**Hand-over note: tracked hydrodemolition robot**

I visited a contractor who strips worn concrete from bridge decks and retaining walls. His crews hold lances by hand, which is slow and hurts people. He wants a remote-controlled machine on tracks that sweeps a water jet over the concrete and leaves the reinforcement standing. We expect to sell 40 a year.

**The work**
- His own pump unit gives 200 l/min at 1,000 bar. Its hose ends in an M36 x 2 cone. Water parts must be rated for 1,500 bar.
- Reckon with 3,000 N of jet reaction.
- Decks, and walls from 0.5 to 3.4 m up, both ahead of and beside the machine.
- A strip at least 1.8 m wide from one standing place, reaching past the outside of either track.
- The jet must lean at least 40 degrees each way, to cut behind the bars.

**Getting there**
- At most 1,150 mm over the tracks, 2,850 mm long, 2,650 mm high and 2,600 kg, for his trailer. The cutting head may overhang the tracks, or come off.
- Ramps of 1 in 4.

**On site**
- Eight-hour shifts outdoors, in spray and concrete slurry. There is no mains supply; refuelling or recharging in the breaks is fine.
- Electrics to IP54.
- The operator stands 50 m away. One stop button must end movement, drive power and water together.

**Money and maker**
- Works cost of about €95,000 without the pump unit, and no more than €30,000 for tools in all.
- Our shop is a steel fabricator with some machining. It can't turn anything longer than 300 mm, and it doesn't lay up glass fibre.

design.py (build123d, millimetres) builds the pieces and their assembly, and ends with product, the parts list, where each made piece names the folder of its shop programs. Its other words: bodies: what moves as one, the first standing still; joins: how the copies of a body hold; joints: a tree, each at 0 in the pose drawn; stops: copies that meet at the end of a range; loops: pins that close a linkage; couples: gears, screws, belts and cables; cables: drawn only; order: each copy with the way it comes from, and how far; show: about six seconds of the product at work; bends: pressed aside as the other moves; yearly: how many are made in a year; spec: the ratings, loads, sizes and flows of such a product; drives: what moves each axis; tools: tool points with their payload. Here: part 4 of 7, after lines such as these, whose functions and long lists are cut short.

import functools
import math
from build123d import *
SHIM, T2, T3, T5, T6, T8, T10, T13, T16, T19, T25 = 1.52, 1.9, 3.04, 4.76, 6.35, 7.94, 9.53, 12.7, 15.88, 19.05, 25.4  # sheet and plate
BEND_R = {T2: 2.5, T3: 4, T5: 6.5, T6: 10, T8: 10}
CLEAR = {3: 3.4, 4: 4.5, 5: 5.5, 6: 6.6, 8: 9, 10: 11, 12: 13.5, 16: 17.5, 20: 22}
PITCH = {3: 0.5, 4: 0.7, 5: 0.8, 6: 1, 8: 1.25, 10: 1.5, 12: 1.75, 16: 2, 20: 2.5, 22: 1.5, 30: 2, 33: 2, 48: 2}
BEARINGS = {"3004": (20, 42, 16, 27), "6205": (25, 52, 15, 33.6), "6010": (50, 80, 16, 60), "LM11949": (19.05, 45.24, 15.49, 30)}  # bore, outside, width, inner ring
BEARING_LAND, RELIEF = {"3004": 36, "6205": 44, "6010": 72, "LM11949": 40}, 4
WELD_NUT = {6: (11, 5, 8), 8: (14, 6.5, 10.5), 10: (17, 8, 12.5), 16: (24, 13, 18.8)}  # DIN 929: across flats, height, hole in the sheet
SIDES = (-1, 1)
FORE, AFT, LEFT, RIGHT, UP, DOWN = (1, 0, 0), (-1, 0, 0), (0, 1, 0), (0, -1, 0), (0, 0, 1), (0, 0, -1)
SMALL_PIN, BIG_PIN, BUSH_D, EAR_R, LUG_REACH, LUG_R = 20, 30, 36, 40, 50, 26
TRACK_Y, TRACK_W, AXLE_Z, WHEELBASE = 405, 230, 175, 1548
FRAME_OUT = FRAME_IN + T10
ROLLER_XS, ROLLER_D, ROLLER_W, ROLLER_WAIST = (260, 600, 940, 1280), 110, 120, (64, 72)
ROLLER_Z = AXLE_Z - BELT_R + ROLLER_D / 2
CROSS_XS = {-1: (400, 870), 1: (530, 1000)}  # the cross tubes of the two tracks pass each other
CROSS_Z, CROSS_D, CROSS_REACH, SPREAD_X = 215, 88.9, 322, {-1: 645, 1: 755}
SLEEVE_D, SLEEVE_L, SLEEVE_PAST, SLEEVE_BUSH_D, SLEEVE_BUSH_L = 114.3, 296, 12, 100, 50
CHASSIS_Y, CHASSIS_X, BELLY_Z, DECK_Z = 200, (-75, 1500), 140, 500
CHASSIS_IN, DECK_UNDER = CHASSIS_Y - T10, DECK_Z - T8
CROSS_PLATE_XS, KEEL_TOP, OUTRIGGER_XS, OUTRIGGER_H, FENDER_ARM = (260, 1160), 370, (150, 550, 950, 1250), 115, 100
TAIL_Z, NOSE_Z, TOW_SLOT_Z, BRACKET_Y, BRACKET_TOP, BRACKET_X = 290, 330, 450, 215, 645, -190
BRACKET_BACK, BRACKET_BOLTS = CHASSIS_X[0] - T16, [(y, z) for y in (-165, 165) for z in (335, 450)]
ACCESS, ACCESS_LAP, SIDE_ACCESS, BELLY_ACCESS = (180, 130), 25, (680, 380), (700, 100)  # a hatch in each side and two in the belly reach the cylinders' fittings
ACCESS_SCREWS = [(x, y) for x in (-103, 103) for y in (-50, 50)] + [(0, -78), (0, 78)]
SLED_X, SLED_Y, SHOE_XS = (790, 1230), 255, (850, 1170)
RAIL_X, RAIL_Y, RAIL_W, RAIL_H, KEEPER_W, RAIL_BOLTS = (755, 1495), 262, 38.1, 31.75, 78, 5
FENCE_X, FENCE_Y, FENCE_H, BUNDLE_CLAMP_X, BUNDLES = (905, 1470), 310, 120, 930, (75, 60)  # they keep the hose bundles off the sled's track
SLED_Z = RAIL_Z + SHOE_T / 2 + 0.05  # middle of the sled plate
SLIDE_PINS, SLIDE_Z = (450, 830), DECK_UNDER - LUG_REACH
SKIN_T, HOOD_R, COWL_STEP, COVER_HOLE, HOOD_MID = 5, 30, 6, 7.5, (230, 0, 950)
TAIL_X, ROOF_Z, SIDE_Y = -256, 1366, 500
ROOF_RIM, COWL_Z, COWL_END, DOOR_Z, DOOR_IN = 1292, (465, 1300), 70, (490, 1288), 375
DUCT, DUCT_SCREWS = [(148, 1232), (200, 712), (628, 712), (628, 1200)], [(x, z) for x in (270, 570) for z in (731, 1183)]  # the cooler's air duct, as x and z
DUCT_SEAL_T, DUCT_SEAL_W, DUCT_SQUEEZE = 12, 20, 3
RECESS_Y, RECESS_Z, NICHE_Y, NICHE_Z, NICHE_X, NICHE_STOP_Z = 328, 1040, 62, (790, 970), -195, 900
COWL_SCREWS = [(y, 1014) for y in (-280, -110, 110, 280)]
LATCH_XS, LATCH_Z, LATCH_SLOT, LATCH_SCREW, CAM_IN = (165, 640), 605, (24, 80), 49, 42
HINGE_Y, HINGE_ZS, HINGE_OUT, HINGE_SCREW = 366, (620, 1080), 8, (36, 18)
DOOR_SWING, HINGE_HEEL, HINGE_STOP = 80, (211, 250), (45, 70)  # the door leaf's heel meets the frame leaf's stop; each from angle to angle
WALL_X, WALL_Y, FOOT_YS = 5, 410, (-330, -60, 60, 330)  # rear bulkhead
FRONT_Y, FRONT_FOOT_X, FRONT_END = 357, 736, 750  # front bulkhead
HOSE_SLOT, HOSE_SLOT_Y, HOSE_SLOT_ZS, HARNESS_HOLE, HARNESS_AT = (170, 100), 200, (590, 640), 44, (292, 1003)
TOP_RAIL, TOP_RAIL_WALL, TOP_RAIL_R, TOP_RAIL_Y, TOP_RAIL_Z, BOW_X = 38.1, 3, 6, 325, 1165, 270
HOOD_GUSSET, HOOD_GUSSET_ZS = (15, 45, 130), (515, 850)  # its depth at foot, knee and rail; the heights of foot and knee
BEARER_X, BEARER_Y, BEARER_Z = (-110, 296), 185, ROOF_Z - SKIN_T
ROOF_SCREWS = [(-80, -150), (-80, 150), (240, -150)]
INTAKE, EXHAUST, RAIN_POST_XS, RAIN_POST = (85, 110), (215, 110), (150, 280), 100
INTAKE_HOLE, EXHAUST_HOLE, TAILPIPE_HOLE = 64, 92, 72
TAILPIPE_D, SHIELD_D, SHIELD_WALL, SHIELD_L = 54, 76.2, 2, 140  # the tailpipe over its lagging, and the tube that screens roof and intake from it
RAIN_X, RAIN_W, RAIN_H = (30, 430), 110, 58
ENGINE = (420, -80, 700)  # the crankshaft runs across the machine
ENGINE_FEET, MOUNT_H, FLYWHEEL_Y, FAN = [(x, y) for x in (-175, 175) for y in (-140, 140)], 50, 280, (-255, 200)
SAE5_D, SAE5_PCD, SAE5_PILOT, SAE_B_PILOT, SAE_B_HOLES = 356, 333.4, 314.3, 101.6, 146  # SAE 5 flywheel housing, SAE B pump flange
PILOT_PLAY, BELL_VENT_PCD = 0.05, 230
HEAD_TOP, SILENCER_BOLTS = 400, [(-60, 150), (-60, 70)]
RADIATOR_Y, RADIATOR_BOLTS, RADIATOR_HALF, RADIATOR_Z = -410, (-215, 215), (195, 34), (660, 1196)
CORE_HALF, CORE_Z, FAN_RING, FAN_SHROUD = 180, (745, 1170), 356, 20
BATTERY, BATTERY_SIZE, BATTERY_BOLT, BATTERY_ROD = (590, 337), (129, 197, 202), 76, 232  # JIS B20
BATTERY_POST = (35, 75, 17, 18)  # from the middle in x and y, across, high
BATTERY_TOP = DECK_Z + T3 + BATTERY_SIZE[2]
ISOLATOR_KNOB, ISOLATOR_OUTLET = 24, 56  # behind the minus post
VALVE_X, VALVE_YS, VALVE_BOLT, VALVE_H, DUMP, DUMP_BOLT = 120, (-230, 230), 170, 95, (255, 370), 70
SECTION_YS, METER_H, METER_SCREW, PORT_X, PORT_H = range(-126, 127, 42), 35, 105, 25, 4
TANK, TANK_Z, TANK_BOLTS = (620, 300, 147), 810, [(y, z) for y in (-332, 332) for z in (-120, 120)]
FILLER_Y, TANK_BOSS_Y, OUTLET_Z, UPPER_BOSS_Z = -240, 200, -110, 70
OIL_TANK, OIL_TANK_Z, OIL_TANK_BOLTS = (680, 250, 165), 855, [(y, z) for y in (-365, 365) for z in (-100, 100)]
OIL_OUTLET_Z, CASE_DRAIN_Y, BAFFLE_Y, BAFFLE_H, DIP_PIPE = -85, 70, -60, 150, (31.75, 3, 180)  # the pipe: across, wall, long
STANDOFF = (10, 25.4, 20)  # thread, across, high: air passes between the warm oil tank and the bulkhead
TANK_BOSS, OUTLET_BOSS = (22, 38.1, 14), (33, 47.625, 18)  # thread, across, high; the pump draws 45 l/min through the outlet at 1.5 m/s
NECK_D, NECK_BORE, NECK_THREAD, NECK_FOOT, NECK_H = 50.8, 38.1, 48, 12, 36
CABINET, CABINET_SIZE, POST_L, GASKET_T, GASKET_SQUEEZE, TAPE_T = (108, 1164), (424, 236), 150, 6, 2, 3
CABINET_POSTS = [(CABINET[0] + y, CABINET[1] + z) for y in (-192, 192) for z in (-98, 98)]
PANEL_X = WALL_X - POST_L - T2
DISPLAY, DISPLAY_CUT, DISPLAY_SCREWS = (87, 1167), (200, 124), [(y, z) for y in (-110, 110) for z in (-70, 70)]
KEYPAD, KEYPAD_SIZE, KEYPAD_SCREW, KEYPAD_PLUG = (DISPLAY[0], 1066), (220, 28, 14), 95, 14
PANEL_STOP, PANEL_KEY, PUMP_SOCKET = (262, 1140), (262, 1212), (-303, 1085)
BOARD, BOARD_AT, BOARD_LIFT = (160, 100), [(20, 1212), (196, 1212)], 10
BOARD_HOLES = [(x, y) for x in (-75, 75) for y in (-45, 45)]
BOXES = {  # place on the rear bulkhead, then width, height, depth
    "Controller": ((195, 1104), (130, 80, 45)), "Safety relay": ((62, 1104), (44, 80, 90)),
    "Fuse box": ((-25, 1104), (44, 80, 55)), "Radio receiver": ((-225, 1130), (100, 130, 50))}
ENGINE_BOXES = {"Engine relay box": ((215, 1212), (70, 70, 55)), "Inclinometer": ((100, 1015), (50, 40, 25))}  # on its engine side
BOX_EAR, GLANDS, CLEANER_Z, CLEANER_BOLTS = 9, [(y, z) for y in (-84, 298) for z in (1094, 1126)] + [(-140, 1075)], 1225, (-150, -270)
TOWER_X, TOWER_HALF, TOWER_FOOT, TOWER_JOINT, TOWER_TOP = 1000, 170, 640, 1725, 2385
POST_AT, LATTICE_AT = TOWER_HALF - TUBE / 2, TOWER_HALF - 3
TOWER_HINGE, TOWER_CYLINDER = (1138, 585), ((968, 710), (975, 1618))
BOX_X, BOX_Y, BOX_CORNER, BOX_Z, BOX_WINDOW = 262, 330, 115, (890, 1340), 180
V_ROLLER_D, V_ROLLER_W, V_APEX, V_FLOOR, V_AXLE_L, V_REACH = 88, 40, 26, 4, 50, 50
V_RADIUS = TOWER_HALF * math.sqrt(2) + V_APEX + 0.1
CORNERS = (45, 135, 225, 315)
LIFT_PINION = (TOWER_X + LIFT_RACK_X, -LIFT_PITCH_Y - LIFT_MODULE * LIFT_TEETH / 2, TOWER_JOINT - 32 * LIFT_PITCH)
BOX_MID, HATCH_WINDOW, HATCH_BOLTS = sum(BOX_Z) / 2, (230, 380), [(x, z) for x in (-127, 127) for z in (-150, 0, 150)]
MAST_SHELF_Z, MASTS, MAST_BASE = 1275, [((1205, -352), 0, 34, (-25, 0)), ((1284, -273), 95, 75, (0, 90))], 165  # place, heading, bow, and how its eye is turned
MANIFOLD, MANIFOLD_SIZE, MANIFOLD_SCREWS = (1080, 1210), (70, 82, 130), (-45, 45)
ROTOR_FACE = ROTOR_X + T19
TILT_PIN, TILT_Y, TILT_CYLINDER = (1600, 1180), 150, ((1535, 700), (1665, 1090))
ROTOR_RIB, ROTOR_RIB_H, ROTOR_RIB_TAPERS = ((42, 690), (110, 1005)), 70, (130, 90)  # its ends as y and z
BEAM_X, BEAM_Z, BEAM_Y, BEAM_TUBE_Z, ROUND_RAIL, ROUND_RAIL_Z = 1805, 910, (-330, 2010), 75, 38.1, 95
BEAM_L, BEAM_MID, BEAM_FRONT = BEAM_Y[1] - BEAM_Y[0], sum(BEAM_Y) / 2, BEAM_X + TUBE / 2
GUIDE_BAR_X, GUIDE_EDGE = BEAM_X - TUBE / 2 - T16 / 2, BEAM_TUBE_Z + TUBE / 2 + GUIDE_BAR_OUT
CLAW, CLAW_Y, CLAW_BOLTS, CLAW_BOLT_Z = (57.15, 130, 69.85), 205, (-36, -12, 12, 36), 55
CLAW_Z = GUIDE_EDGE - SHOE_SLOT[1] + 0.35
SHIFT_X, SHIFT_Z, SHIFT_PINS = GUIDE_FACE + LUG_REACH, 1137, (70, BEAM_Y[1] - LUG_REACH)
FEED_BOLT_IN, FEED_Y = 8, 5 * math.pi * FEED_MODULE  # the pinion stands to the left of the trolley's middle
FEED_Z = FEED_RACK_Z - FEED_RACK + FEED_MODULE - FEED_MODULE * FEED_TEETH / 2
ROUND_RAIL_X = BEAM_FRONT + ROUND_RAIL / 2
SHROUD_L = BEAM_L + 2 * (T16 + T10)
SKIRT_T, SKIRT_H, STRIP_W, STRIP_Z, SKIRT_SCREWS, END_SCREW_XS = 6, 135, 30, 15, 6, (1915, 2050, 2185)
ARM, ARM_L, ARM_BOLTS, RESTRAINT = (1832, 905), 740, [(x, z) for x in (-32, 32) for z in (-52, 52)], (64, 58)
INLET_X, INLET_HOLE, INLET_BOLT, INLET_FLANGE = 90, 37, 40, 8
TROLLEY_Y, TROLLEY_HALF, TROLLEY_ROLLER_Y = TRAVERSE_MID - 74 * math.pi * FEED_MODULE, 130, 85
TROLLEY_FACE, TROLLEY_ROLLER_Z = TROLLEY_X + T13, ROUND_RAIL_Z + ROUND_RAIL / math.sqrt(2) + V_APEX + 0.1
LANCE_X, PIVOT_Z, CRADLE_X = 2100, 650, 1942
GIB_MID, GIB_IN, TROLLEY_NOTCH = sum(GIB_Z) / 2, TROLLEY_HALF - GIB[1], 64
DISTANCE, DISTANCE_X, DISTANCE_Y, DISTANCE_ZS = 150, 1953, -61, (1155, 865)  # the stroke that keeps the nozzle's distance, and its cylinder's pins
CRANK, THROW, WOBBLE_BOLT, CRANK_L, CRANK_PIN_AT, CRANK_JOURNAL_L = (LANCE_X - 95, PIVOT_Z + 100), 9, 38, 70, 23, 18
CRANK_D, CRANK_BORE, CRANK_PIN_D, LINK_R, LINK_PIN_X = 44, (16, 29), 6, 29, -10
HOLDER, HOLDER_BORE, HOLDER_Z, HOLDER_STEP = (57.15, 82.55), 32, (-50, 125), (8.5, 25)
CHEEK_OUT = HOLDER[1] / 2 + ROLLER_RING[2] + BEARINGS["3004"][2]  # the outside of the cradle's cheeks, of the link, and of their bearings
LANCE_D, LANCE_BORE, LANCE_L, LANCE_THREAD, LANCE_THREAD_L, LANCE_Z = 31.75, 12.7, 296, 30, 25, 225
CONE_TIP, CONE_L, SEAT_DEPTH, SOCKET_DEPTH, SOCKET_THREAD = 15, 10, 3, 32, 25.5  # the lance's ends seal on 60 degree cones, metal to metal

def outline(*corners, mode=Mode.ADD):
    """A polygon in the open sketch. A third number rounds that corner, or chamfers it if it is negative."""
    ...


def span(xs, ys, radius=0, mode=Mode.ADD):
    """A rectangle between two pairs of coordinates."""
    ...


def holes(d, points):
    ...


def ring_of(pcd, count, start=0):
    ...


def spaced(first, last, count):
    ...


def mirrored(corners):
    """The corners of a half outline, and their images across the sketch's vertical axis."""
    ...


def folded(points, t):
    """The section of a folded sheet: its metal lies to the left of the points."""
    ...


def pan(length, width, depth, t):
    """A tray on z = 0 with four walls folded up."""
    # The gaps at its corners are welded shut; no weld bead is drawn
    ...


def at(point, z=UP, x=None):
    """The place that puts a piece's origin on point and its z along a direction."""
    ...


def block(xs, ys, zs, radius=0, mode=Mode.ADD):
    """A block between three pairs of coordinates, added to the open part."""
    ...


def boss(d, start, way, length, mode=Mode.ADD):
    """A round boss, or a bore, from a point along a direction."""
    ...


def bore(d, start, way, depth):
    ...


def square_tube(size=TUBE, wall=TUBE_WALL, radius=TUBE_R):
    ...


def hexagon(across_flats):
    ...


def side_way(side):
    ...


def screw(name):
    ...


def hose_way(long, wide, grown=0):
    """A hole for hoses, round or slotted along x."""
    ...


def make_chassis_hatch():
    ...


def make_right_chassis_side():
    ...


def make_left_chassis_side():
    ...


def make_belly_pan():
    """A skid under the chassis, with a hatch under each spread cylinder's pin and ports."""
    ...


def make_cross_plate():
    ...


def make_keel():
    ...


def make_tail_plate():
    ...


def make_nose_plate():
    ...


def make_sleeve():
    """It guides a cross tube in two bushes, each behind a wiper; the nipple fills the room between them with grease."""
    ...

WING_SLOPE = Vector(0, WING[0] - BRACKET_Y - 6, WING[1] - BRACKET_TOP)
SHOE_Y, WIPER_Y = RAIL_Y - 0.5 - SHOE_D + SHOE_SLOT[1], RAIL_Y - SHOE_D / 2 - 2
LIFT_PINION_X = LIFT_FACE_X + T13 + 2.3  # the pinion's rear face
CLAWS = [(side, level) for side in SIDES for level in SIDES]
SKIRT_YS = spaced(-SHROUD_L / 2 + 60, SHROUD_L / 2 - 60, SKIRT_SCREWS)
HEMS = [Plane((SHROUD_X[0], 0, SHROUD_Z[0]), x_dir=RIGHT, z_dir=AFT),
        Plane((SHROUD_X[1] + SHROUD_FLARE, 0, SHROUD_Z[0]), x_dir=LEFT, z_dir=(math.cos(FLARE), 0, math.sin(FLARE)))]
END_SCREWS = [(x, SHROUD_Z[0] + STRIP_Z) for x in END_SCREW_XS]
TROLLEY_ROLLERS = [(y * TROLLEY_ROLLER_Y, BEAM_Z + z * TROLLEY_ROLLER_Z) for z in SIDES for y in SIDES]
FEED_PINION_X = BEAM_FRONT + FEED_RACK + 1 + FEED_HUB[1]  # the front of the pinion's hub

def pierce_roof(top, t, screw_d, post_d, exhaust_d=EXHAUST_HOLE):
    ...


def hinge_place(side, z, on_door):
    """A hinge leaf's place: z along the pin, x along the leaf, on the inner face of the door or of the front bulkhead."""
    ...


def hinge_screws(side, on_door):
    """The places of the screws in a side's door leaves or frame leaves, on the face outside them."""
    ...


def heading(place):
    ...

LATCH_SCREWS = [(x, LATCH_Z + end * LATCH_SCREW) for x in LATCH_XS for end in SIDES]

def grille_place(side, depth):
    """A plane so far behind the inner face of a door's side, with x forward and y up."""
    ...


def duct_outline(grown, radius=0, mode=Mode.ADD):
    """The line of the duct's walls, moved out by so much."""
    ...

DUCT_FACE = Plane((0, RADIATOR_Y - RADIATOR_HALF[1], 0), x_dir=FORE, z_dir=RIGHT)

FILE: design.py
def make_cooler_duct():
    """A tray on the cooler's outer face that leads all its air to the grille, so that none comes round to the fan again"""
    root, deep = BEND_R[T2] + T2, SIDE_Y + DUCT_FACE.origin.Y
    edge = Plane(DUCT_FACE.location.inverse() * grille_place(-1, TAPE_T + T2 + DUCT_SEAL_T - DUCT_SQUEEZE))
    with BuildPart() as duct:
        with BuildSketch():
            duct_outline(-root - 2)
            span((ENGINE[0] - CORE_HALF, ENGINE[0] + CORE_HALF), CORE_Z, 10, Mode.SUBTRACT)
            holes(CLEAR[6], DUCT_SCREWS)
        extrude(amount=T2)
        for start, end in zip(DUCT, DUCT[1:] + DUCT[:1]):
            way = Vector(*end) - Vector(*start)
            across = Plane(Vector(*start) + way / 2, x_dir=Vector(UP).cross(way), z_dir=way)
            with BuildSketch(across):
                folded([(0, deep), (0, 0), (root + 4, 0)], T2)
            extrude(amount=way.length / 2 - root - 4, both=True)
            with BuildSketch(across):
                span((0, T2), (root + 2, deep))
            extrude(amount=way.length / 2 - T2 - 1, both=True)
        split(bisect_by=edge, keep=Keep.BOTTOM)
    return duct.part


@functools.cache
def make_hinge_leaf(on_door):
    """Half a butt hinge; the door's half has the middle knuckle, the frame's half the outer ones, the pin and the stop."""
    with BuildPart() as leaf:
        block((8, HINGE_SCREW[0] + 12), (HINGE_OUT, HINGE_OUT + 5), (-30, 30))
        for low, high in [(-14.9, 14.9)] if on_door else [(-30, -15), (15, 30)]:
            boss(12, (0, 0, low), UP, high - low)
            with BuildSketch(Plane.XY.offset(low)):
                outline((0, 0), (4, 0), (8.5, HINGE_OUT), (8.5, HINGE_OUT + 5), (5, HINGE_OUT + 5))
            extrude(amount=high - low)
        (root, tip), (first, last) = ((5, 9), HINGE_HEEL) if on_door else ((6.2, 13), HINGE_STOP)
        with BuildSketch():
            outline(*[tuple(turned(angle, (r, 0)))[:2] for r, angle in ((root, first), (tip, first), (tip, last), (root, last))])
        extrude(amount=14.9 if on_door else 15, both=True)
        boss(6.1 if on_door else 6, (0, 0, -30), UP, 60, Mode.SUBTRACT if on_door else Mode.ADD)
        for end in SIDES:
            bore(6, (HINGE_SCREW[0], HINGE_OUT, end * HINGE_SCREW[1]), LEFT, 5)
    return leaf.part


@functools.cache
def make_latch_housing():
    """The dish of a flush quarter-turn latch; z = 0 is the door's outside, y is up."""
    with BuildPart() as dish:
        with BuildSketch():
            RectangleRounded(32, 2 * LATCH_SCREW + 12, 6)
            holes(4.5, [(0, end * LATCH_SCREW) for end in SIDES])
        extrude(amount=3)
        with BuildSketch():
            RectangleRounded(LATCH_SLOT[0] - 1, LATCH_SLOT[1] - 1, 7)
        extrude(amount=-22)
        block((-8, 8), (-34, 34), (-8, 3), mode=Mode.SUBTRACT)
        bore(10.1, (0, 0, 0), DOWN, 22)
    return dish.part


@functools.cache
def make_latch_cam():
    with BuildPart() as cam:
        boss(10, (0, 0, -4), DOWN, CAM_IN)
        boss(14, (0, 0, -7.9), UP, 8)
        boss(16, (0, 0, -22.1), DOWN, 4)
        with BuildSketch(Plane.XY.offset(-CAM_IN)):
            with Locations((0, -14)):
                SlotOverall(46, 18, rotation=90)
        extrude(amount=-4)
        block((-1, 1), (-7, 7), (-3, 1), mode=Mode.SUBTRACT)
    return cam.part


# ---------------------------------------------------------------- hood frame
def box_screws(boxes):
    return [(y + side * (size[0] / 2 + BOX_EAR), z) for (y, z), size in boxes.values() for side in SIDES]


BOX_SCREWS, ENGINE_BOX_SCREWS = box_screws(BOXES), box_screws(ENGINE_BOXES)
BOARD_SCREWS = [(y + u, z + v) for y, z in BOARD_AT for u, v in BOARD_HOLES]


def make_rear_bulkhead():
    top = BEARER_Z - T8
    with BuildPart() as wall:
        with BuildSketch(Plane.XZ):
            folded([(WALL_X, top), (WALL_X, DECK_Z), (WALL_X + 50, DECK_Z)], T5)
        extrude(amount=WALL_Y, both=True)
        with BuildSketch(Plane.YZ.offset(WALL_X)):
            for side in SIDES:
                outline((side * WALL_Y, 1260), (side * WALL_Y, top), (side * BEARER_Y, top), (side * 330, 1325))
                with Locations((side * HOSE_SLOT_Y, HOSE_SLOT_ZS[0])):
                    hose_way(*HOSE_SLOT)
            for d, points in ((WELD_NUT[10][2], [(y, TANK_Z + z) for y, z in TANK_BOLTS]), (WELD_NUT[8][2], CABINET_POSTS), (5, BOX_SCREWS + ENGINE_BOX_SCREWS), (3, BOARD_SCREWS),
                              (22, [*GLANDS, PUMP_SOCKET]), (HARNESS_HOLE, [HARNESS_AT]), (CLEAR[8], [(y, CLEANER_Z) for y in CLEANER_BOLTS])):
                with Locations(*points):
                    Circle(d / 2)
        extrude(amount=T5, mode=Mode.SUBTRACT)
        for y in FOOT_YS:
            bore(CLEAR[8], (WALL_X + 34, y, DECK_Z), UP, T5)
    return wall.part


def front_x(z):
    """The inner face of the front bulkhead, which leans as the doors' front edges do."""
    foot, head = ((hinge_place(-1, level, False) * Pos(0, HINGE_OUT, 0)).position for level in HINGE_ZS)
    return foot.X + (head.X - foot.X) * (z - foot.Z) / (head.Z - foot.Z)


def front_face():
    """The front bulkhead's inner face at the height of its slots, through which the hose bundles leave; z points forward."""
    return Plane((front_x(HOSE_SLOT_ZS[1]), 0, HOSE_SLOT_ZS[1]), x_dir=LEFT, z_dir=heading(hinge_screws(-1, False)[0]))


def make_front_bulkhead():
    brow, top = 1200, DOOR_Z[1] - 4
    with BuildPart() as wall:
        with BuildSketch(Plane.XZ):
            folded([(front_x(brow) - (top - brow), top), (front_x(brow), brow), (front_x(DECK_Z), DECK_Z), (FRONT_END, DECK_Z)], T5)
        extrude(amount=FRONT_Y, both=True)
        with BuildSketch(front_face()):
            with Locations(*[(side * HOSE_SLOT_Y, 0) for side in SIDES]):
                hose_way(*HOSE_SLOT)
        extrude(amount=2 * T5, both=True, mode=Mode.SUBTRACT)
        for place in hinge_screws(-1, False) + hinge_screws(1, False):
            bore(CLEAR[6], place.position + heading(place), -heading(place), T5 + 2)
        for y in FOOT_YS:
            bore(CLEAR[8], (FRONT_FOOT_X, y, DECK_Z), UP, T5)
    return wall.part


@functools.cache
def make_top_rail():
    half = TOP_RAIL / 2
    with BuildPart() as rail:
        with BuildSketch(Plane.YZ.offset(WALL_X + T5)):
            square_tube(TOP_RAIL, TOP_RAIL_WALL, TOP_RAIL_R)
        extrude(amount=FRONT_END)
        with BuildSketch(Plane.XZ):
            outline(*[(front_x(TOP_RAIL_Z + z), z) for z in (-2 * half, 2 * half)], (2 * FRONT_END, 2 * half), (2 * FRONT_END, -2 * half))
        extrude(amount=TOP_RAIL, both=True, mode=Mode.SUBTRACT)
    return rail.part

@functools.cache
def make_hood_gusset():
    """It joins the front bulkhead to a top rail's inner side, so that the frame with its tanks does not sway fore and aft"""
    (foot, knee, reach), (foot_z, knee_z) = HOOD_GUSSET, HOOD_GUSSET_ZS
    under, top = TOP_RAIL_Z - TOP_RAIL / 2, TOP_RAIL_Z + TOP_RAIL / 2 - TOP_RAIL_R
    corners = [(0, foot_z, 0), (0, top, 0), (reach, top, 6), (reach, under, 20), (knee, knee_z, 300), (foot, foot_z, 6)]
    with BuildPart() as gusset:
        with BuildSketch(Plane.XZ):
            outline(*[(front_x(z) - depth, z, radius) for depth, z, radius in corners])
        extrude(amount=T5 / 2, both=True)
    return gusset.part


def make_roof_bow():
    foot, top = TOP_RAIL_Z + TOP_RAIL / 2, BEARER_Z - T8
    with BuildPart() as bow:
        with BuildSketch(Plane.YZ):
            outline(*mirrored([(250, 1290, 30), (TOP_RAIL_Y - 25, foot), (TOP_RAIL_Y + 25, foot), (TOP_RAIL_Y - 15, 1325, 20), (BEARER_Y, top)]))
        extrude(amount=T5)
    return bow.part


def make_roof_bearer():
    with BuildPart() as plate:
        with BuildSketch():
            span(BEARER_X, (-BEARER_Y, BEARER_Y), 20)
        extrude(amount=-T8)
        pierce_roof(0, T8, 6, 8, SHIELD_D + 0.2)
    return plate.part


def make_heat_shield():
    """A chimney round the tailpipe: the air that rises in it cools it, and leaves above the rain hood, away from the intake."""
    with BuildPart() as shield:
        with BuildSketch():
            Circle(SHIELD_D / 2)
            Circle(SHIELD_D / 2 - SHIELD_WALL, mode=Mode.SUBTRACT)
        extrude(amount=-SHIELD_L)
    return shield.part


COWL_IN = TAIL_X + COWL_STEP + SKIN_T


def make_console():
    """The recess in the cowl: a floor with an opening over the fuel filler, two sides, and a lip that the cowl is screwed to."""
    rear, floor = COWL_IN + BEND_R[T3] + T3 + 2, RECESS_Z - T3
    with BuildPart() as console:
        with BuildSketch(Plane.YZ.offset(rear)):
            folded([(-RECESS_Y - T3, ROOF_RIM + 20), (-RECESS_Y - T3, floor), (RECESS_Y + T3, floor), (RECESS_Y + T3, ROOF_RIM + 20)], T3)
        extrude(amount=WALL_X - rear)
        with BuildSketch(Plane.XZ):
            folded([(rear + 10, RECESS_Z), (COWL_IN, RECESS_Z), (COWL_IN, RECESS_Z - 42)], T3)
        extrude(amount=RECESS_Y - 14, both=True)
        for y, z in COWL_SCREWS:
            bore(WELD_NUT[6][2], (COWL_IN, y, z), FORE, T3)
        with BuildSketch(Plane.XY.offset(floor)):
            span((WALL_X - TANK[2] - 10, WALL_X - 20), (FILLER_Y - 60, FILLER_Y + 60), 25)
        extrude(amount=T3, mode=Mode.SUBTRACT)
    return console.part


def make_stop_niche():
    rear = COWL_IN + T3 + BEND_R[T3] + 1
    with BuildPart() as niche:
        with BuildSketch(Plane.XY.offset(NICHE_Z[0] - 10)):
            folded([(rear, NICHE_Y), (NICHE_X, NICHE_Y), (NICHE_X, -NICHE_Y), (rear, -NICHE_Y)], T2)
        extrude(amount=RECESS_Z - T3 - NICHE_Z[0] + 10)
        with BuildSketch(Plane.XZ):
            outline((rear, NICHE_Z[0] - 10), (rear + 25, NICHE_Z[0] - 10), (rear, NICHE_Z[0] + 75))
        extrude(amount=2 * NICHE_Y, both=True, mode=Mode.SUBTRACT)
        bore(22.5, (NICHE_X, 0, NICHE_STOP_Z), FORE, T2)
    return niche.part


def make_rain_hood():
    """It keeps the rain out of the air intake and the roof's openings; the tailpipe ends flush in its top."""
    with BuildPart() as hood:
        with BuildSketch(Plane.YZ.offset(RAIN_X[0])):
            folded([(-RAIN_W / 2, -RAIN_H), (-RAIN_W / 2, 0), (RAIN_W / 2, 0), (RAIN_W / 2, -RAIN_H)], T2)
        extrude(amount=RAIN_X[1] - RAIN_X[0])
        for x in RAIN_POST_XS:
            bore(CLEAR[8], (x, 0, 0), UP, T2)
        bore(TAILPIPE_HOLE, (EXHAUST[0], 0, 0), UP, T2)
    return hood.part


# ================================================================ power pack
FOOT_Z = DECK_Z + MOUNT_H - ENGINE[2]  # the underside of the engine's feet, from the crankshaft
BELL_BOLTS, COUPLING_BOLTS, FLYWHEEL_DEEP = ring_of(SAE5_PCD, 8, 22.5), ring_of(170, 3, 90), 45


def make_engine():
    """A three-cylinder diesel about its crankshaft, with the fan on the right and the flywheel on the left."""
    with BuildPart() as engine:
        block((-105, 105), (-185, 185), (-180, -60), 15)  # sump
        block((-125, 125), (-200, 200), (-70, 250), 12)  # crankcase
        block((-95, 95), (-190, 190), (240, HEAD_TOP), 10)  # head and rocker cover
        boss(SAE5_D, (0, 195, 0), LEFT, FLYWHEEL_Y - 195)
        boss(110, (165, -190, 200), LEFT, 130)  # alternator
        boss(84, (-155, 30, 60), LEFT, 170)  # starter
        boss(48, (-150, 100, 118), LEFT, 95)  # its solenoid
        boss(76, (-120, -110, 60), AFT, 80)  # oil filter
        block((120, 165), (-40, 130), (90, 210), 8)  # injection pump
        boss(36, (143, 100, 205), UP, 50)  # fuel solenoid
        block((92, 107), (-110, 110), (325, 340))  # the glow plugs' rail
        boss(125, (0, -198, 0), RIGHT, 30)
        boss(90, (0, -198, FAN[1]), RIGHT, -FAN[0] - 188)
        for k in range(6):
            add(Pos(0, FAN[0], FAN[1]) * Rot(0, 60 * k, 0) * Rot(0, 0, 25) * Solid.make_box(60, 3, 135, Plane((-30, -1.5, 30))))
        for x, y in ENGINE_FEET:
            block((x * 0.5, x * 1.14), (y - 28, y + 28), (FOOT_Z, FOOT_Z + 10))
            bore(CLEAR[10], (x, y, FOOT_Z), UP, 10)
        bore(SAE5_PILOT + PILOT_PLAY, (0, FLYWHEEL_Y, 0), RIGHT, FLYWHEEL_DEEP)
        for x, z in BELL_BOLTS:
            bore(10, (x, FLYWHEEL_Y, z), RIGHT, 20)
        for x, z in COUPLING_BOLTS:
            bore(8, (x, FLYWHEEL_Y - FLYWHEEL_DEEP, z), RIGHT, 20)
        for x, y in SILENCER_BOLTS:
            bore(8, (x, y, HEAD_TOP), DOWN, 20)
    return engine.part


@functools.cache
def make_engine_mount():
    with BuildPart() as mount:
        with BuildSketch(Plane.XZ):
            outline((0, -18), (5, -18), (5, 0), (32, 0), (32, 3), (27, MOUNT_H / 2), (32, MOUNT_H - 3), (32, MOUNT_H), (0, MOUNT_H))
        revolve(axis=Axis.Z)
        bore(10, (0, 0, MOUNT_H), DOWN, 18)
    return mount.part


def make_pump_coupling():
    with BuildPart() as coupling:
        boss(200, (0, 0, 0), LEFT, 10)
        boss(60, (0, 0, 0), LEFT, 40)
        bore(22.3, (0, 0, 0), LEFT, 40)
        for x, z in COUPLING_BOLTS:
            bore(CLEAR[8], (x, 0, z), LEFT, 10)
    return coupling.part


PUMP_BOLTS, BELL_VENTS, BELL_R = [(side * SAE_B_HOLES / 2, 0) for side in SIDES], ring_of(BELL_VENT_PCD, 4, 45), SAE5_D / 2 + 6


def bell_blank():
    with BuildPart() as blank:
        with BuildSketch(Plane.XZ.offset(T16 - T13)):
            Circle(BELL_R)
            holes(SAE_B_PILOT + PILOT_PLAY, [(0, 0)])
            holes(CLEAR[10], BELL_BOLTS)
            holes(12, PUMP_BOLTS)
            holes(CLEAR[6], BELL_VENTS)
        extrude(amount=-T16)
    return blank.part


def make_bell_plate():
    """Its spigot centres it in the flywheel housing, and its bore centres the pump on the crankshaft."""
    blank = bell_blank()
    with BuildPart() as plate:
        add(blank)
        with BuildSketch(Plane.XZ):
            Circle(BELL_R + 1)
            Circle(SAE5_PILOT / 2, mode=Mode.SUBTRACT)
        extrude(amount=T16 - T13, mode=Mode.SUBTRACT)
    return plate.part


def make_oil_pump():
    with BuildPart() as pump:
        with BuildSketch(Plane.XZ):
            outline((-112, 0, 16), (0, -74, 58), (112, 0, 16), (0, 74, 58))
            holes(CLEAR[12], PUMP_BOLTS)
        extrude(amount=-13)
        boss(SAE_B_PILOT, (0, 0, 0), RIGHT, 9)
        boss(22.2, (0, 0, 0), RIGHT, 46)
        block((-58, 58), (10, 185), (-62, 62), 14)
        block((-25, 25), (30, 110), (55, 95), 4)  # load-sensing control
        boss(16, (25, 70, 78), FORE, 8)  # its signal port
        boss(24, (-41, 70, 55), UP, 20)  # case drain
        bore(22, (0, 150, 62), DOWN, 18)
    return pump.part


@functools.cache
def make_oil_filter():
    with BuildPart() as can:
        with BuildSketch(Plane.XZ):
            outline((0, -12), (11, -12), (11, 0), (20, 0), (20, 14), (36, 20), (36, 150, 12), (0, 150))
        revolve(axis=Axis.Z)
    return can.part


def make_silencer():
    """It stands on the engine's head, and its tailpipe rises through the roof."""
    x, y, top = EXHAUST[0] - ENGINE[0], EXHAUST[1] - ENGINE[1], ROOF_Z + RAIN_POST + T2 - ENGINE[2]
    with BuildPart() as silencer:
        block((-150, -45), (50, 170), (HEAD_TOP, HEAD_TOP + 6))
        boss(124, (-160, -60, HEAD_TOP + 62), LEFT, 290)
        boss(TAILPIPE_D, (x, y, HEAD_TOP + 62), UP, top - HEAD_TOP - 62)
        bore(38, (x, y, top), DOWN, 180)
        for u, v in SILENCER_BOLTS:
            bore(CLEAR[8], (u, v, HEAD_TOP), UP, 6)
    return silencer.part


def make_radiator():
    """Radiator and oil cooler in one frame on two legs. A shroud box spreads the fan's air over the whole core."""
    (wide, deep), fan = RADIATOR_HALF, (0, RADIATOR_HALF[1], ENGINE[2] + FAN[1] - DECK_Z)
    (low, high), (core_low, core_high) = ([z - DECK_Z for z in zs] for zs in (RADIATOR_Z, CORE_Z))
    with BuildPart() as radiator:
        block((-wide, wide), (-deep, deep), (low, high), 5)
        block((RADIATOR_BOLTS[0] - 16, RADIATOR_BOLTS[1] + 16), (-30, 30), (0, 10))
        for side in SIDES:
            block((side * (wide - 5), side * (wide - 15)), (-28, 28), (10, low))
        block((5 - wide, wide - 5), (deep, deep + FAN_SHROUD), (fan[2] - FAN_RING / 2 - 10, core_high + 3))
        boss(FAN_RING + 14, fan, LEFT, 38)
        block((7 - wide, wide - 7), (deep, deep + FAN_SHROUD - 2), (fan[2] - FAN_RING / 2 - 8, core_high + 1), mode=Mode.SUBTRACT)
        bore(FAN_RING, fan, LEFT, 50)
        for x in spaced(15 - CORE_HALF, CORE_HALF - 15, 9):
            block((x - 15, x + 15), (-deep, 4 - deep), (core_low, core_high), mode=Mode.SUBTRACT)
        boss(44, (120, 0, high - 2), UP, 20)
        for x in RADIATOR_BOLTS:
            bore(CLEAR[8], (x, 0, 0), UP, 10)
        for x, z in DUCT_SCREWS:
            bore(6, (x - ENGINE[0], -deep, z - DECK_Z), LEFT, 12)
    return radiator.part


def make_air_cleaner():
    x = INTAKE[0] - WALL_X - T5
    with BuildPart() as cleaner:
        boss(116, (x, CLEANER_BOLTS[1] - 30, 0), LEFT, INTAKE[1] - CLEANER_BOLTS[1] + 80)
        boss(58, (x, INTAKE[1], 0), UP, 95)
        bore(48, (x, INTAKE[1], 95), DOWN, 30)
        for y in CLEANER_BOLTS:
            block((0, 40), (y - 15, y + 15), (-25, 25))
            bore(8, (0, y, 0), FORE, 16)
    return cleaner.part


def make_intake_cap():
    """A slotted pre-cleaner on its stack."""
    rise = ROOF_Z + 4 - CLEANER_Z - 95
    with BuildPart() as cap:
        boss(48, (0, 0, -20), UP, rise + 22)
        boss(54, (0, 0, 0), UP, rise)
        boss(100, (0, 0, rise), UP, 38)
        for k in range(10):
            add(Rot(0, 0, 36 * k) * Solid.make_box(12, 18, 12, Plane((40, -9, rise + 16))), mode=Mode.SUBTRACT)
    return cap.part


def make_battery():
    with BuildPart() as battery:
        block(*[(-size / 2, size / 2) for size in BATTERY_SIZE[:2]], (0, BATTERY_SIZE[2]), 4)
        for side in SIDES:
            boss(BATTERY_POST[2], (BATTERY_POST[0], side * BATTERY_POST[1], BATTERY_SIZE[2]), UP, BATTERY_POST[3])
    return battery.part


def make_terminal_fuse():
    """A post clamp that carries the main fuses under an insulating cover."""
    with BuildPart() as fuse:
        block((-50, 18), (-16, 16), (1, BATTERY_POST[3] + 6), 3)
        bore(BATTERY_POST[2], (0, 0, 0), UP, BATTERY_POST[3])
    return fuse.part


def make_battery_isolator():
    """A post clamp with a screw knob, which parts the battery from all its minus leads by hand"""
    top = BATTERY_POST[3] + 6
    with BuildPart() as isolator:
        block((-ISOLATOR_OUTLET - 12, 18), (-16, 16), (1, top), 3)
        boss(30, (-ISOLATOR_KNOB, 0, top), UP, 20)
        bore(BATTERY_POST[2], (0, 0, 0), UP, BATTERY_POST[3])
    return isolator.part


def make_battery_tray():
    with BuildPart() as tray:
        add(pan(BATTERY_SIZE[0] + 2 * T3 + 1, BATTERY_SIZE[1] + 2 * T3 + 1, 30, T3))
    return tray.part


@functools.cache
def make_battery_rod():
    with BuildPart() as rod:
        boss(8, (0, 0, 0), DOWN, BATTERY_ROD)
    return rod.part


def make_battery_bar():
    with BuildPart() as bar:
        with BuildSketch():
            SlotCenterToCenter(2 * BATTERY_BOLT, 30)
            holes(CLEAR[8], [(side * BATTERY_BOLT, 0) for side in SIDES])
        extrude(amount=T5)
    return bar.part


@functools.cache
def make_valve_bank():
    """An inlet and seven proportional sections, each with two coils; their ports open into the meter block on top."""
    with BuildPart() as bank:
        block((-22, 22), (-VALVE_BOLT - 12, VALVE_BOLT + 12), (0, 10))
        block((-28, 28), (-150, 150), (2, VALVE_H), 3)
        for y in SECTION_YS:
            boss(30, (-54, y, 55), FORE, 108)
        for side in SIDES:
            bore(CLEAR[8], (0, side * VALVE_BOLT, 0), UP, 10)
            bore(8, (0, side * METER_SCREW, VALVE_H), DOWN, 20)
    return bank.part


@functools.cache
def make_flow_meter():
    """A gear meter for each section of a bank, so that all oil to an axis is counted; two G3/8 ports a section, with room for a spanner."""
    with BuildPart() as meter:
        block((-42, 42), (-150, 150), (0, METER_H), 3)
        for y in SECTION_YS:
            for side in SIDES:
                boss(26, (side * PORT_X, y, METER_H), UP, PORT_H)
                bore(15, (side * PORT_X, y, METER_H + PORT_H), DOWN, 14)
        boss(16, (-40, 0, METER_H / 2), AFT, 14)  # plug
        for side in SIDES:
            bore(CLEAR[8], (0, side * METER_SCREW, 0), UP, METER_H)
    return meter.part


def make_dump_valve():
    """Without current it shuts the pump's line and vents both banks to the tank, whatever their spools do."""
    with BuildPart() as valve:
        block((-20, 20), (-DUMP_BOLT - 12, DUMP_BOLT + 12), (0, 10))
        block((-30, 30), (-45, 45), (2, 95), 3)
        boss(40, (0, 15, 90), UP, 55)  # coil
        for side in SIDES:
            bore(CLEAR[8], (0, side * DUMP_BOLT, 0), UP, 10)
    return valve.part


def on_tank(size, wall, along):
    """A place on a tank's wall, midway in its depth. The tank's x runs across the machine and its y is up."""
    x, y, _ = wall
    return at((x * size[0] / 2 + abs(y) * along, y * size[1] / 2 + abs(x) * along, size[2] / 2), wall)


# The fuel tank's bosses take the level sender and the engine's leak-off; the oil tank's the return, the pump's case drain, the drain plug and the sight glass.
FUEL_PORTS = {"filler": [on_tank(TANK, LEFT, FILLER_Y)], "outlet": [on_tank(TANK, AFT, OUTLET_Z)], "boss": [on_tank(TANK, LEFT, TANK_BOSS_Y), on_tank(TANK, AFT, UPPER_BOSS_Z)]}
OIL_PORTS = {"filler": [on_tank(OIL_TANK, LEFT, FILLER_Y)], "outlet": [on_tank(OIL_TANK, AFT, OIL_OUTLET_Z)],
             "boss": [on_tank(OIL_TANK, *place) for place in ((LEFT, TANK_BOSS_Y), (LEFT, CASE_DRAIN_Y), (RIGHT, 0), (AFT, UPPER_BOSS_Z))]}


def tank_pan(size, ports):
    """Its open side is at z = its depth."""
    tray = pan(*size, T3)
    with BuildPart() as tank:
        add(tray)
        for kind, d in (("filler", 40), ("outlet", OUTLET_BOSS[0] + 2), ("boss", TANK_BOSS[0] + 2)):
            for place in ports[kind]:
                bore(d, place.position, -heading(place), T3)
    return tank.part


def make_tank_pan():
    return tank_pan(TANK, FUEL_PORTS)


def make_oil_tank_pan():
    return tank_pan(OIL_TANK, OIL_PORTS)


def tank_back(size, bolts):
    with BuildPart() as plate:
        with BuildSketch():
            RectangleRounded(size[0] + 80, size[1] + 12, 10)
            holes(CLEAR[10], bolts)
        extrude(amount=T3)
    return plate.part


def make_tank_back():
    return tank_back(TANK, TANK_BOLTS)


def make_oil_tank_back():
    return tank_back(OIL_TANK, OIL_TANK_BOLTS)


def make_tank_baffle():
    """The returning oil rises over it and sheds its air before it reaches the outlet; its cut corners let both sides drain."""
    floor = T3 - OIL_TANK[1] / 2
    with BuildPart() as baffle:
        with BuildSketch(Plane.YZ):
            outline((floor, T3, -15), (floor + BAFFLE_H, T3), (floor + BAFFLE_H, OIL_TANK[2] - 1), (floor, OIL_TANK[2] - 1, -15))
        extrude(amount=T3)
    return baffle.part


@functools.cache
def make_dip_pipe():
    """It leads returning oil under the surface; its mouth is cut at 45 degrees."""
    across, wall, long = DIP_PIPE
    with BuildPart() as pipe:
        with BuildSketch():
            Circle(across / 2)
            Circle(across / 2 - wall, mode=Mode.SUBTRACT)
        extrude(amount=long + across)
        split(bisect_by=Plane((0, 0, long), z_dir=(-1, 0, 1)), keep=Keep.BOTTOM)
    return pipe.part


@functools.cache
def make_filler_neck():
    core = NECK_THREAD / 2 - 0.75 * PITCH[NECK_THREAD]
    with BuildPart() as neck:
        with BuildSketch(Plane.XZ):
            outline((NECK_BORE / 2, 0), (NECK_D / 2, 0), (NECK_D / 2, NECK_FOOT), (core, NECK_FOOT), (core, NECK_FOOT + RELIEF),
                    (NECK_THREAD / 2, NECK_FOOT + RELIEF), (NECK_THREAD / 2, NECK_H, -1.5), (NECK_BORE / 2, NECK_H))
        revolve(axis=Axis.Z)
    return neck.part


@functools.cache
def make_filler_cap():
    with BuildPart() as cap:
        with BuildSketch(Plane.XZ):
            outline((0, 0), (24, 0), (24, -16), (31, -16), (31, 10, 4), (0, 10))
        revolve(axis=Axis.Z)
    return cap.part


@functools.cache
def make_tank_boss(size=TANK_BOSS):
    thread_d, across, high = size
    with BuildPart() as piece:
        with BuildSketch(Plane.XZ):
            outline((thread_d / 2, 0), (across / 2, 0), (across / 2, high, -1), (thread_d / 2, high))
        revolve(axis=Axis.Z)
    return piece.part


def make_outlet_boss():
    return make_tank_boss(OUTLET_BOSS)


def make_tank_standoff():
    return make_tank_boss(STANDOFF)


@functools.cache
def make_tank_cock():
    with BuildPart() as cock:
        with BuildSketch():
            hexagon(41)
        extrude(amount=18)
        boss(OUTLET_BOSS[0], (0, 0, -16), UP, 46)
        bore(25, (0, 0, -16), UP, 46)
    return cock.part


def make_suction_cock():
    """An angle cock; the hose leaves it along +X."""
    with BuildPart() as cock:
        with BuildSketch():
            hexagon(41)
        extrude(amount=12)
        boss(OUTLET_BOSS[0], (0, 0, -16), UP, 16)
        boss(40, (0, 0, 0), UP, 54)
        boss(32, (0, 0, 32), FORE, 45)
        bore(25, (0, 0, -16), UP, 62)
        bore(24, (0, 0, 32), FORE, 45)
    return cock.part


@functools.cache
def make_port_plug():
    """A plug or a sight glass for an M22 x 1.5 hole."""
    with BuildPart() as plug_body:
        with BuildSketch():
            hexagon(27)
        extrude(amount=8)
        boss(22, (0, 0, 0), DOWN, 10)
    return plug_body.part


@functools.cache
def make_port_fitting(length):
    """A fitting that screws into an M22 x 1.5 hole: a level sender, a cable gland or a socket."""
    with BuildPart() as fitting:
        with BuildSketch():
            hexagon(27)
        extrude(amount=8)
        boss(22, (0, 0, -10), UP, 10 + length)
        bore(13, (0, 0, -10), UP, 10 + length)
    return fitting.part


# ================================================================ controls
PANEL_SCREWS = [(DISPLAY[0] + y, DISPLAY[1] + z) for y, z in DISPLAY_SCREWS] + [(KEYPAD[0] + side * KEYPAD_SCREW, KEYPAD[1]) for side in SIDES]


def make_cabinet_cover():
    """x runs across the machine, y is up, and its face is z = 0."""
    def local(points):
        return [(y - CABINET[0], z - CABINET[1]) for y, z in points]

    with BuildPart() as cover:
        add(pan(*CABINET_SIZE, POST_L + T2 - GASKET_T + GASKET_SQUEEZE, T2))
        with BuildSketch():
            with Locations(*local([DISPLAY])):
                RectangleRounded(DISPLAY_CUT[0] + 1, DISPLAY_CUT[1] + 1, 1)
            for d, points in ((CLEAR[8], CABINET_POSTS), (22.5, [PANEL_STOP, PANEL_KEY]), (KEYPAD_PLUG + 1, [KEYPAD]), (CLEAR[5], PANEL_SCREWS)):
                with Locations(*local(points)):
                    Circle(d / 2)
        extrude(amount=T2, mode=Mode.SUBTRACT)
    return cover.part


def make_cabinet_gasket():
    with BuildPart() as gasket:
        with BuildSketch(Plane.YZ):
            RectangleRounded(CABINET_SIZE[0] + 6, CABINET_SIZE[1] + 6, 4)
            RectangleRounded(CABINET_SIZE[0] - 12, CABINET_SIZE[1] - 12, 3, mode=Mode.SUBTRACT)
        extrude(amount=-GASKET_T)
    return gasket.part


def make_display():
    with BuildPart() as display:
        block((-20, 0), (-125, 125), (-84, 84), 4)
        block((0, 35), *[(-size / 2, size / 2) for size in DISPLAY_CUT], 0)
        block((-20, -17), (-78, 98), (-48, 62), mode=Mode.SUBTRACT)  # screen
        for z in spaced(-40, 54, 5):
            block((-22, -19), (-112, -92), (z - 7, z + 7))
        for y in spaced(-66, 86, 6):
            block((-22, -19), (y - 10, y + 10), (-74, -60))
        for y, z in DISPLAY_SCREWS:
            bore(5, (0, y, z), AFT, 10)
    return display.part


def make_keypad():
    wide, high, deep = KEYPAD_SIZE
    with BuildPart() as keypad:
        block((-deep, 0), (-wide / 2, wide / 2), (-high / 2, high / 2), 3)
        for y in spaced(-KEYPAD_SCREW + 10, KEYPAD_SCREW - 10, 8):
            block((-deep - 2, -deep + 1), (y - 8, y + 8), (-7, 7))
        boss(KEYPAD_PLUG, (0, 0, 0), FORE, 14)
        for side in SIDES:
            bore(5, (0, side * KEYPAD_SCREW, 0), AFT, 10)
    return keypad.part


@functools.cache
def make_stop_button():
    with BuildPart() as button:
        with BuildSketch(Plane.XZ):
            outline((0, -40), (11, -40), (11, 0), (16, 0), (16, 10), (12, 10), (12, 22), (22, 24), (22, 36, 8), (0, 40))
        revolve(axis=Axis.Z)
    return button.part


def make_key_switch():
    with BuildPart() as switch:
        boss(22, (0, 0, 0), DOWN, 40)
        boss(32, (0, 0, 0), UP, 10)
        block((-11, 11), (-1.5, 1.5), (9, 36), 1)
    return switch.part


def make_box(name):
    """A sealed electronic unit with two ears, and its plug low on its face."""
    wide, high, deep = {**BOXES, **ENGINE_BOXES}[name][1]
    with BuildPart() as unit:
        block((-deep, 0), (-wide / 2, wide / 2), (-high / 2, high / 2), 3)
        block((-4, 0), (-wide / 2 - 2 * BOX_EAR + 2, wide / 2 + 2 * BOX_EAR - 2), (-9, 9))
        block((-deep - 12, -deep + 1), (-wide / 3, wide / 3), (-high / 2 + 8, -high / 2 + 28), 2)
        for side in SIDES:
            bore(CLEAR[5], (0, side * (wide / 2 + BOX_EAR), 0), AFT, 4)
    return unit.part


@functools.cache
def make_valve_board():
    with BuildPart() as board:
        with BuildSketch():
            Rectangle(*BOARD)
            holes(3.2, BOARD_HOLES)
        extrude(amount=1.6)
    return board.part


# ================================================================ places
def track(side, x, out, z):
    """A point of a track unit, out from its middle plane."""
    return Vector(x, side * (TRACK_Y + out), z)


def drive_place(side, x):
    return at(track(side, 0, 0, AXLE_Z), side_way(side), x)


def cylinder(base, head, pin):
    """The places of a cylinder's barrel and of its rod."""
    way = (Vector(head) - Vector(base)).normalized()
    return [at(point, way, Vector(pin).cross(way)) for point in (base, head)]


def wing_edge(side):
    down = Vector(0, side * WING_SLOPE.Y, WING_SLOPE.Z).normalized()
    return at((BRACKET_BACK, side * (BRACKET_Y + 6), BRACKET_TOP), down.cross(Vector(AFT)), down) * Pos(0, 0, -side * T6 / 2)


def xz(point, y=0):
    return Vector(point[0], y, point[1])


def turned(angle, vector):
    return Vector(vector).rotate(Axis.Z, angle)


TOWER = Pos(TOWER_X, 0, 0)
CHASSIS_HATCHES = ([at(xz(SIDE_ACCESS, s * CHASSIS_Y), side_way(s), FORE) for s in SIDES]
                   + [at((BELLY_ACCESS[0], -s * BELLY_ACCESS[1], BELLY_Z - T6), DOWN, FORE) for s in SIDES])
SLIDEWAYS = [Pos(0, s * (RAIL_Y + RAIL_W / 2), 0) for s in SIDES]
SLED_WIPERS = [at((x, s * WIPER_Y, SLED_Z), (end, 0, 0), side_way(s)) for end, x in zip(SIDES, SLED_X) for s in SIDES]
BUNDLE_CLAMPS = [at((BUNDLE_CLAMP_X, s * (FENCE_Y + T5), DECK_Z + FENCE_H / 2), side_way(s), UP) for s in SIDES]
TRACK_ROLLERS = [at(track(s, x, 0, ROLLER_Z), LEFT) for s in SIDES for x in ROLLER_XS]
IDLERS = [at(track(s, WHEELBASE, 0, AXLE_Z), LEFT) for s in SIDES]
SLEEVES = [at((x, s * (SLEEVE_L / 2 - SLEEVE_PAST), CROSS_Z), side_way(s), UP) for s in SIDES for x in CROSS_XS[s]]
SPREAD_PINS = [[Vector(SPREAD_X[s], -s * (CHASSIS_IN - LUG_REACH), CROSS_Z), track(s, SPREAD_X[s], -FRAME_OUT - LUG_REACH, CROSS_Z)] for s in SIDES]
SLIDE_AT = [Vector(x, 0, SLIDE_Z) for x in SLIDE_PINS]
SHIFT_AT = [Vector(SHIFT_X, y, SHIFT_Z) for y in SHIFT_PINS]
DISTANCE_AT = [Vector(DISTANCE_X, TROLLEY_Y + DISTANCE_Y, z) for z in DISTANCE_ZS]
TOWER_AT, TILT_AT = [xz(p) for p in TOWER_CYLINDER], [xz(p) for p in TILT_CYLINDER]
SMALL_PIVOTS = [*((p, UP) for pins in SPREAD_PINS for p in pins), *((p, RIGHT) for p in SLIDE_AT), *((p, UP) for p in SHIFT_AT), *((p, RIGHT) for p in DISTANCE_AT)]
BIG_PIVOTS = [*((xz(TOWER_HINGE, s * POST_AT), side_way(s)) for s in SIDES), *((p, RIGHT) for p in TOWER_AT),
              *((xz(TILT_PIN, s * TILT_Y), side_way(s)) for s in SIDES), *((p, RIGHT) for p in TILT_AT)]
LIFT_ROLLERS = [(Vector(TOWER_X, 0, z + level * V_REACH) + turned(a, (V_RADIUS, 0, 0)), turned(a, LEFT), (0, 0, -level))
                for level, z in zip(SIDES, BOX_Z) for a in CORNERS]  # middle, axis, and the way to their ring
GUIDE_ROLLERS = [at(*roller) for roller in LIFT_ROLLERS] + [at((ROUND_RAIL_X, TROLLEY_Y + y, z), FORE, (0, y, 0)) for y, z in TROLLEY_ROLLERS]
LIFT_GEAR = at((LIFT_PINION_X, *LIFT_PINION[1:]), FORE, LEFT)
FEED_GEAR = at((FEED_PINION_X, TROLLEY_Y + FEED_Y, FEED_Z), AFT, UP)
GIBS = [at((TROLLEY_FACE, TROLLEY_Y + s * GIB_IN, GIB_MID), (0, 0, s), FORE) for s in SIDES]
CLAW_PLACES = [at((GUIDE_BAR_X, s * CLAW_Y, BEAM_Z + level * CLAW_Z), (0, 0, level), FORE) for s, level in CLAWS]
ROTOR_RIBS = [at((ROTOR_FACE, s * y0, z0), FORE, (0, s * (y1 - y0), z1 - z0)) for s in SIDES for (y0, z0), (y1, z1) in [ROTOR_RIB]]
MAST_PLACES = [Pos(*point, MAST_SHELF_Z) * Rot(0, 0, turn) for point, turn, *_ in MASTS]
HATCHES = [Pos(TOWER_X, 0, BOX_MID) * Rot(0, 0, turn) * Pos(0, -BOX_Y, 0) for turn in (0, 180)]
MANIFOLDS = [hatch * Pos(MANIFOLD[0] - TOWER_X, -T10, MANIFOLD[1] - BOX_MID) for hatch in HATCHES]
TROLLEY = Pos(0, TROLLEY_Y, 0)
PIVOT = Vector(LANCE_X, TROLLEY_Y, PIVOT_Z)
CRANK_AT = at((CRANK[0], TROLLEY_Y + CRANK_L - HOLDER[1] / 2, CRANK[1]), RIGHT, UP)  # the end of its journal, with the throw upward
LINK_ENDS = [Vector(CRANK[0], TROLLEY_Y - CHEEK_OUT, CRANK[1] + THROW), Vector(LANCE_X + LINK_PIN_X, TROLLEY_Y - CHEEK_OUT, CRANK[1])]
TRUNNIONS = [*(at(PIVOT + Vector(0, s * CHEEK_OUT, 0), side_way(s)) for s in SIDES), *(at(p, RIGHT) for p in LINK_ENDS)]  # on the outside of their bearings
JOURNAL = CRANK_AT * Pos(0, 0, CRANK_L - 1)
OSCILLATOR = CRANK_AT * Pos(0, 0, BEARINGS["6205"][2] - T19) * Rot(180, 0, 0)
LANCE_FEET = [Vector(LANCE_X, TROLLEY_Y, LANCE_Z + k * (LANCE_L + 2 * SEAT_DEPTH)) for k in range(2)]
LANCE_TOP = LANCE_FEET[1] + Vector(0, 0, LANCE_L)
ARM_Y = BEAM_Y[0] - T16 - T10
ARM_END = ARM_Y - ARM_L - T19
SKIRT_END_Y = SHROUD_L / 2 + T5
MID_BEAM = Pos(0, BEAM_MID, 0)

SKIRT_SEATS = [*((MID_BEAM * hem.location * Pos(y, STRIP_Z, 0), T3) for hem in HEMS for y in SKIRT_YS),
               *((at(xz(p, BEAM_MID + s * SKIRT_END_Y), side_way(s)), T5 + T6) for s in SIDES for p in END_SCREWS)]  # on the wall, and what lies behind its face
INLET = at((ARM[0] + INLET_X, ARM_END, ARM[1]), RIGHT, FORE)
PLUS_POST, MINUS_POST = (Vector(BATTERY[0] + BATTERY_POST[0], BATTERY[1] + s * BATTERY_POST[1], BATTERY_TOP) for s in SIDES)
ENGINE_AT = Pos(ENGINE)
BELL_Y = FLYWHEEL_Y + T13
OIL_TANK_X = WALL_X + T5 + STANDOFF[2] + T3
FUEL_AT, OIL_AT = at((WALL_X - T3 - TANK[2], 0, TANK_Z), FORE, LEFT), at((OIL_TANK_X + OIL_TANK[2], 0, OIL_TANK_Z), AFT, RIGHT)
FILLERS, OUTLETS, BOSSES = ([tank * place for tank, ports in ((FUEL_AT, FUEL_PORTS), (OIL_AT, OIL_PORTS)) for place in ports[kind]] for kind in ("filler", "outlet", "boss"))
SENDER, LEAK_OFF, OIL_RETURN, CASE_DRAIN, TANK_DRAIN, SIGHT_GLASS = (place * Pos(0, 0, TANK_BOSS[2]) for place in BOSSES)
FUEL_COCK, OIL_COCK = (at((place * Pos(0, 0, OUTLET_BOSS[2])).position, heading(place), FORE) for place in OUTLETS)
LATCHES = [at((x, s * SIDE_Y, LATCH_Z), side_way(s), (-s, 0, 0)) for s in SIDES for x in LATCH_XS]
PANEL_SWITCHES = [at((PANEL_X, *PANEL_STOP), AFT), at((NICHE_X, 0, NICHE_STOP_Z), AFT), at((PANEL_X, *PANEL_KEY), AFT)]
RAIN_Z = ROOF_Z + RAIN_POST
HOOD_SEATS = [*(at((COWL_IN - SKIN_T, y, z), AFT) for y, z in COWL_SCREWS), *(Pos(x, y, ROOF_Z) for x, y in ROOF_SCREWS)]
DOOR_SEATS = hinge_screws(-1, True) + hinge_screws(1, True)
LATCH_SEATS = [at((x, s * (SIDE_Y - SKIN_T), z), side_way(-s)) for s in SIDES for x, z in LATCH_SCREWS]

if __name__ == "__main__":
    assembly = Compound(children=[
        # chassis
        Pos(0, -CHASSIS_Y + T10 / 2, 0) * make_right_chassis_side(),  # Right chassis side-1
        Pos(0, CHASSIS_Y - T10 / 2, 0) * make_left_chassis_side(),  # Left chassis side-1
        *[Pos(x, 0, 0) * make_cross_plate() for x in CROSS_PLATE_XS],  # Cross plate
        make_keel(),  # Keel-1
        make_belly_pan(),  # Belly pan-1
        *[place * make_chassis_hatch() for place in CHASSIS_HATCHES],  # Chassis hatch
        *[place * Pos(x, y, T5) * screw("Chassis hatch screw") for place in CHASSIS_HATCHES for x, y in ACCESS_SCREWS],  # Chassis hatch screw
        Pos(CHASSIS_X[0], 0, 0) * make_tail_plate(),  # Tail plate-1
        Pos(CHASSIS_X[1], 0, 0) * make_nose_plate(),  # Nose plate-1
        *[place * make_sleeve() for place in SLEEVES],  # Sleeve
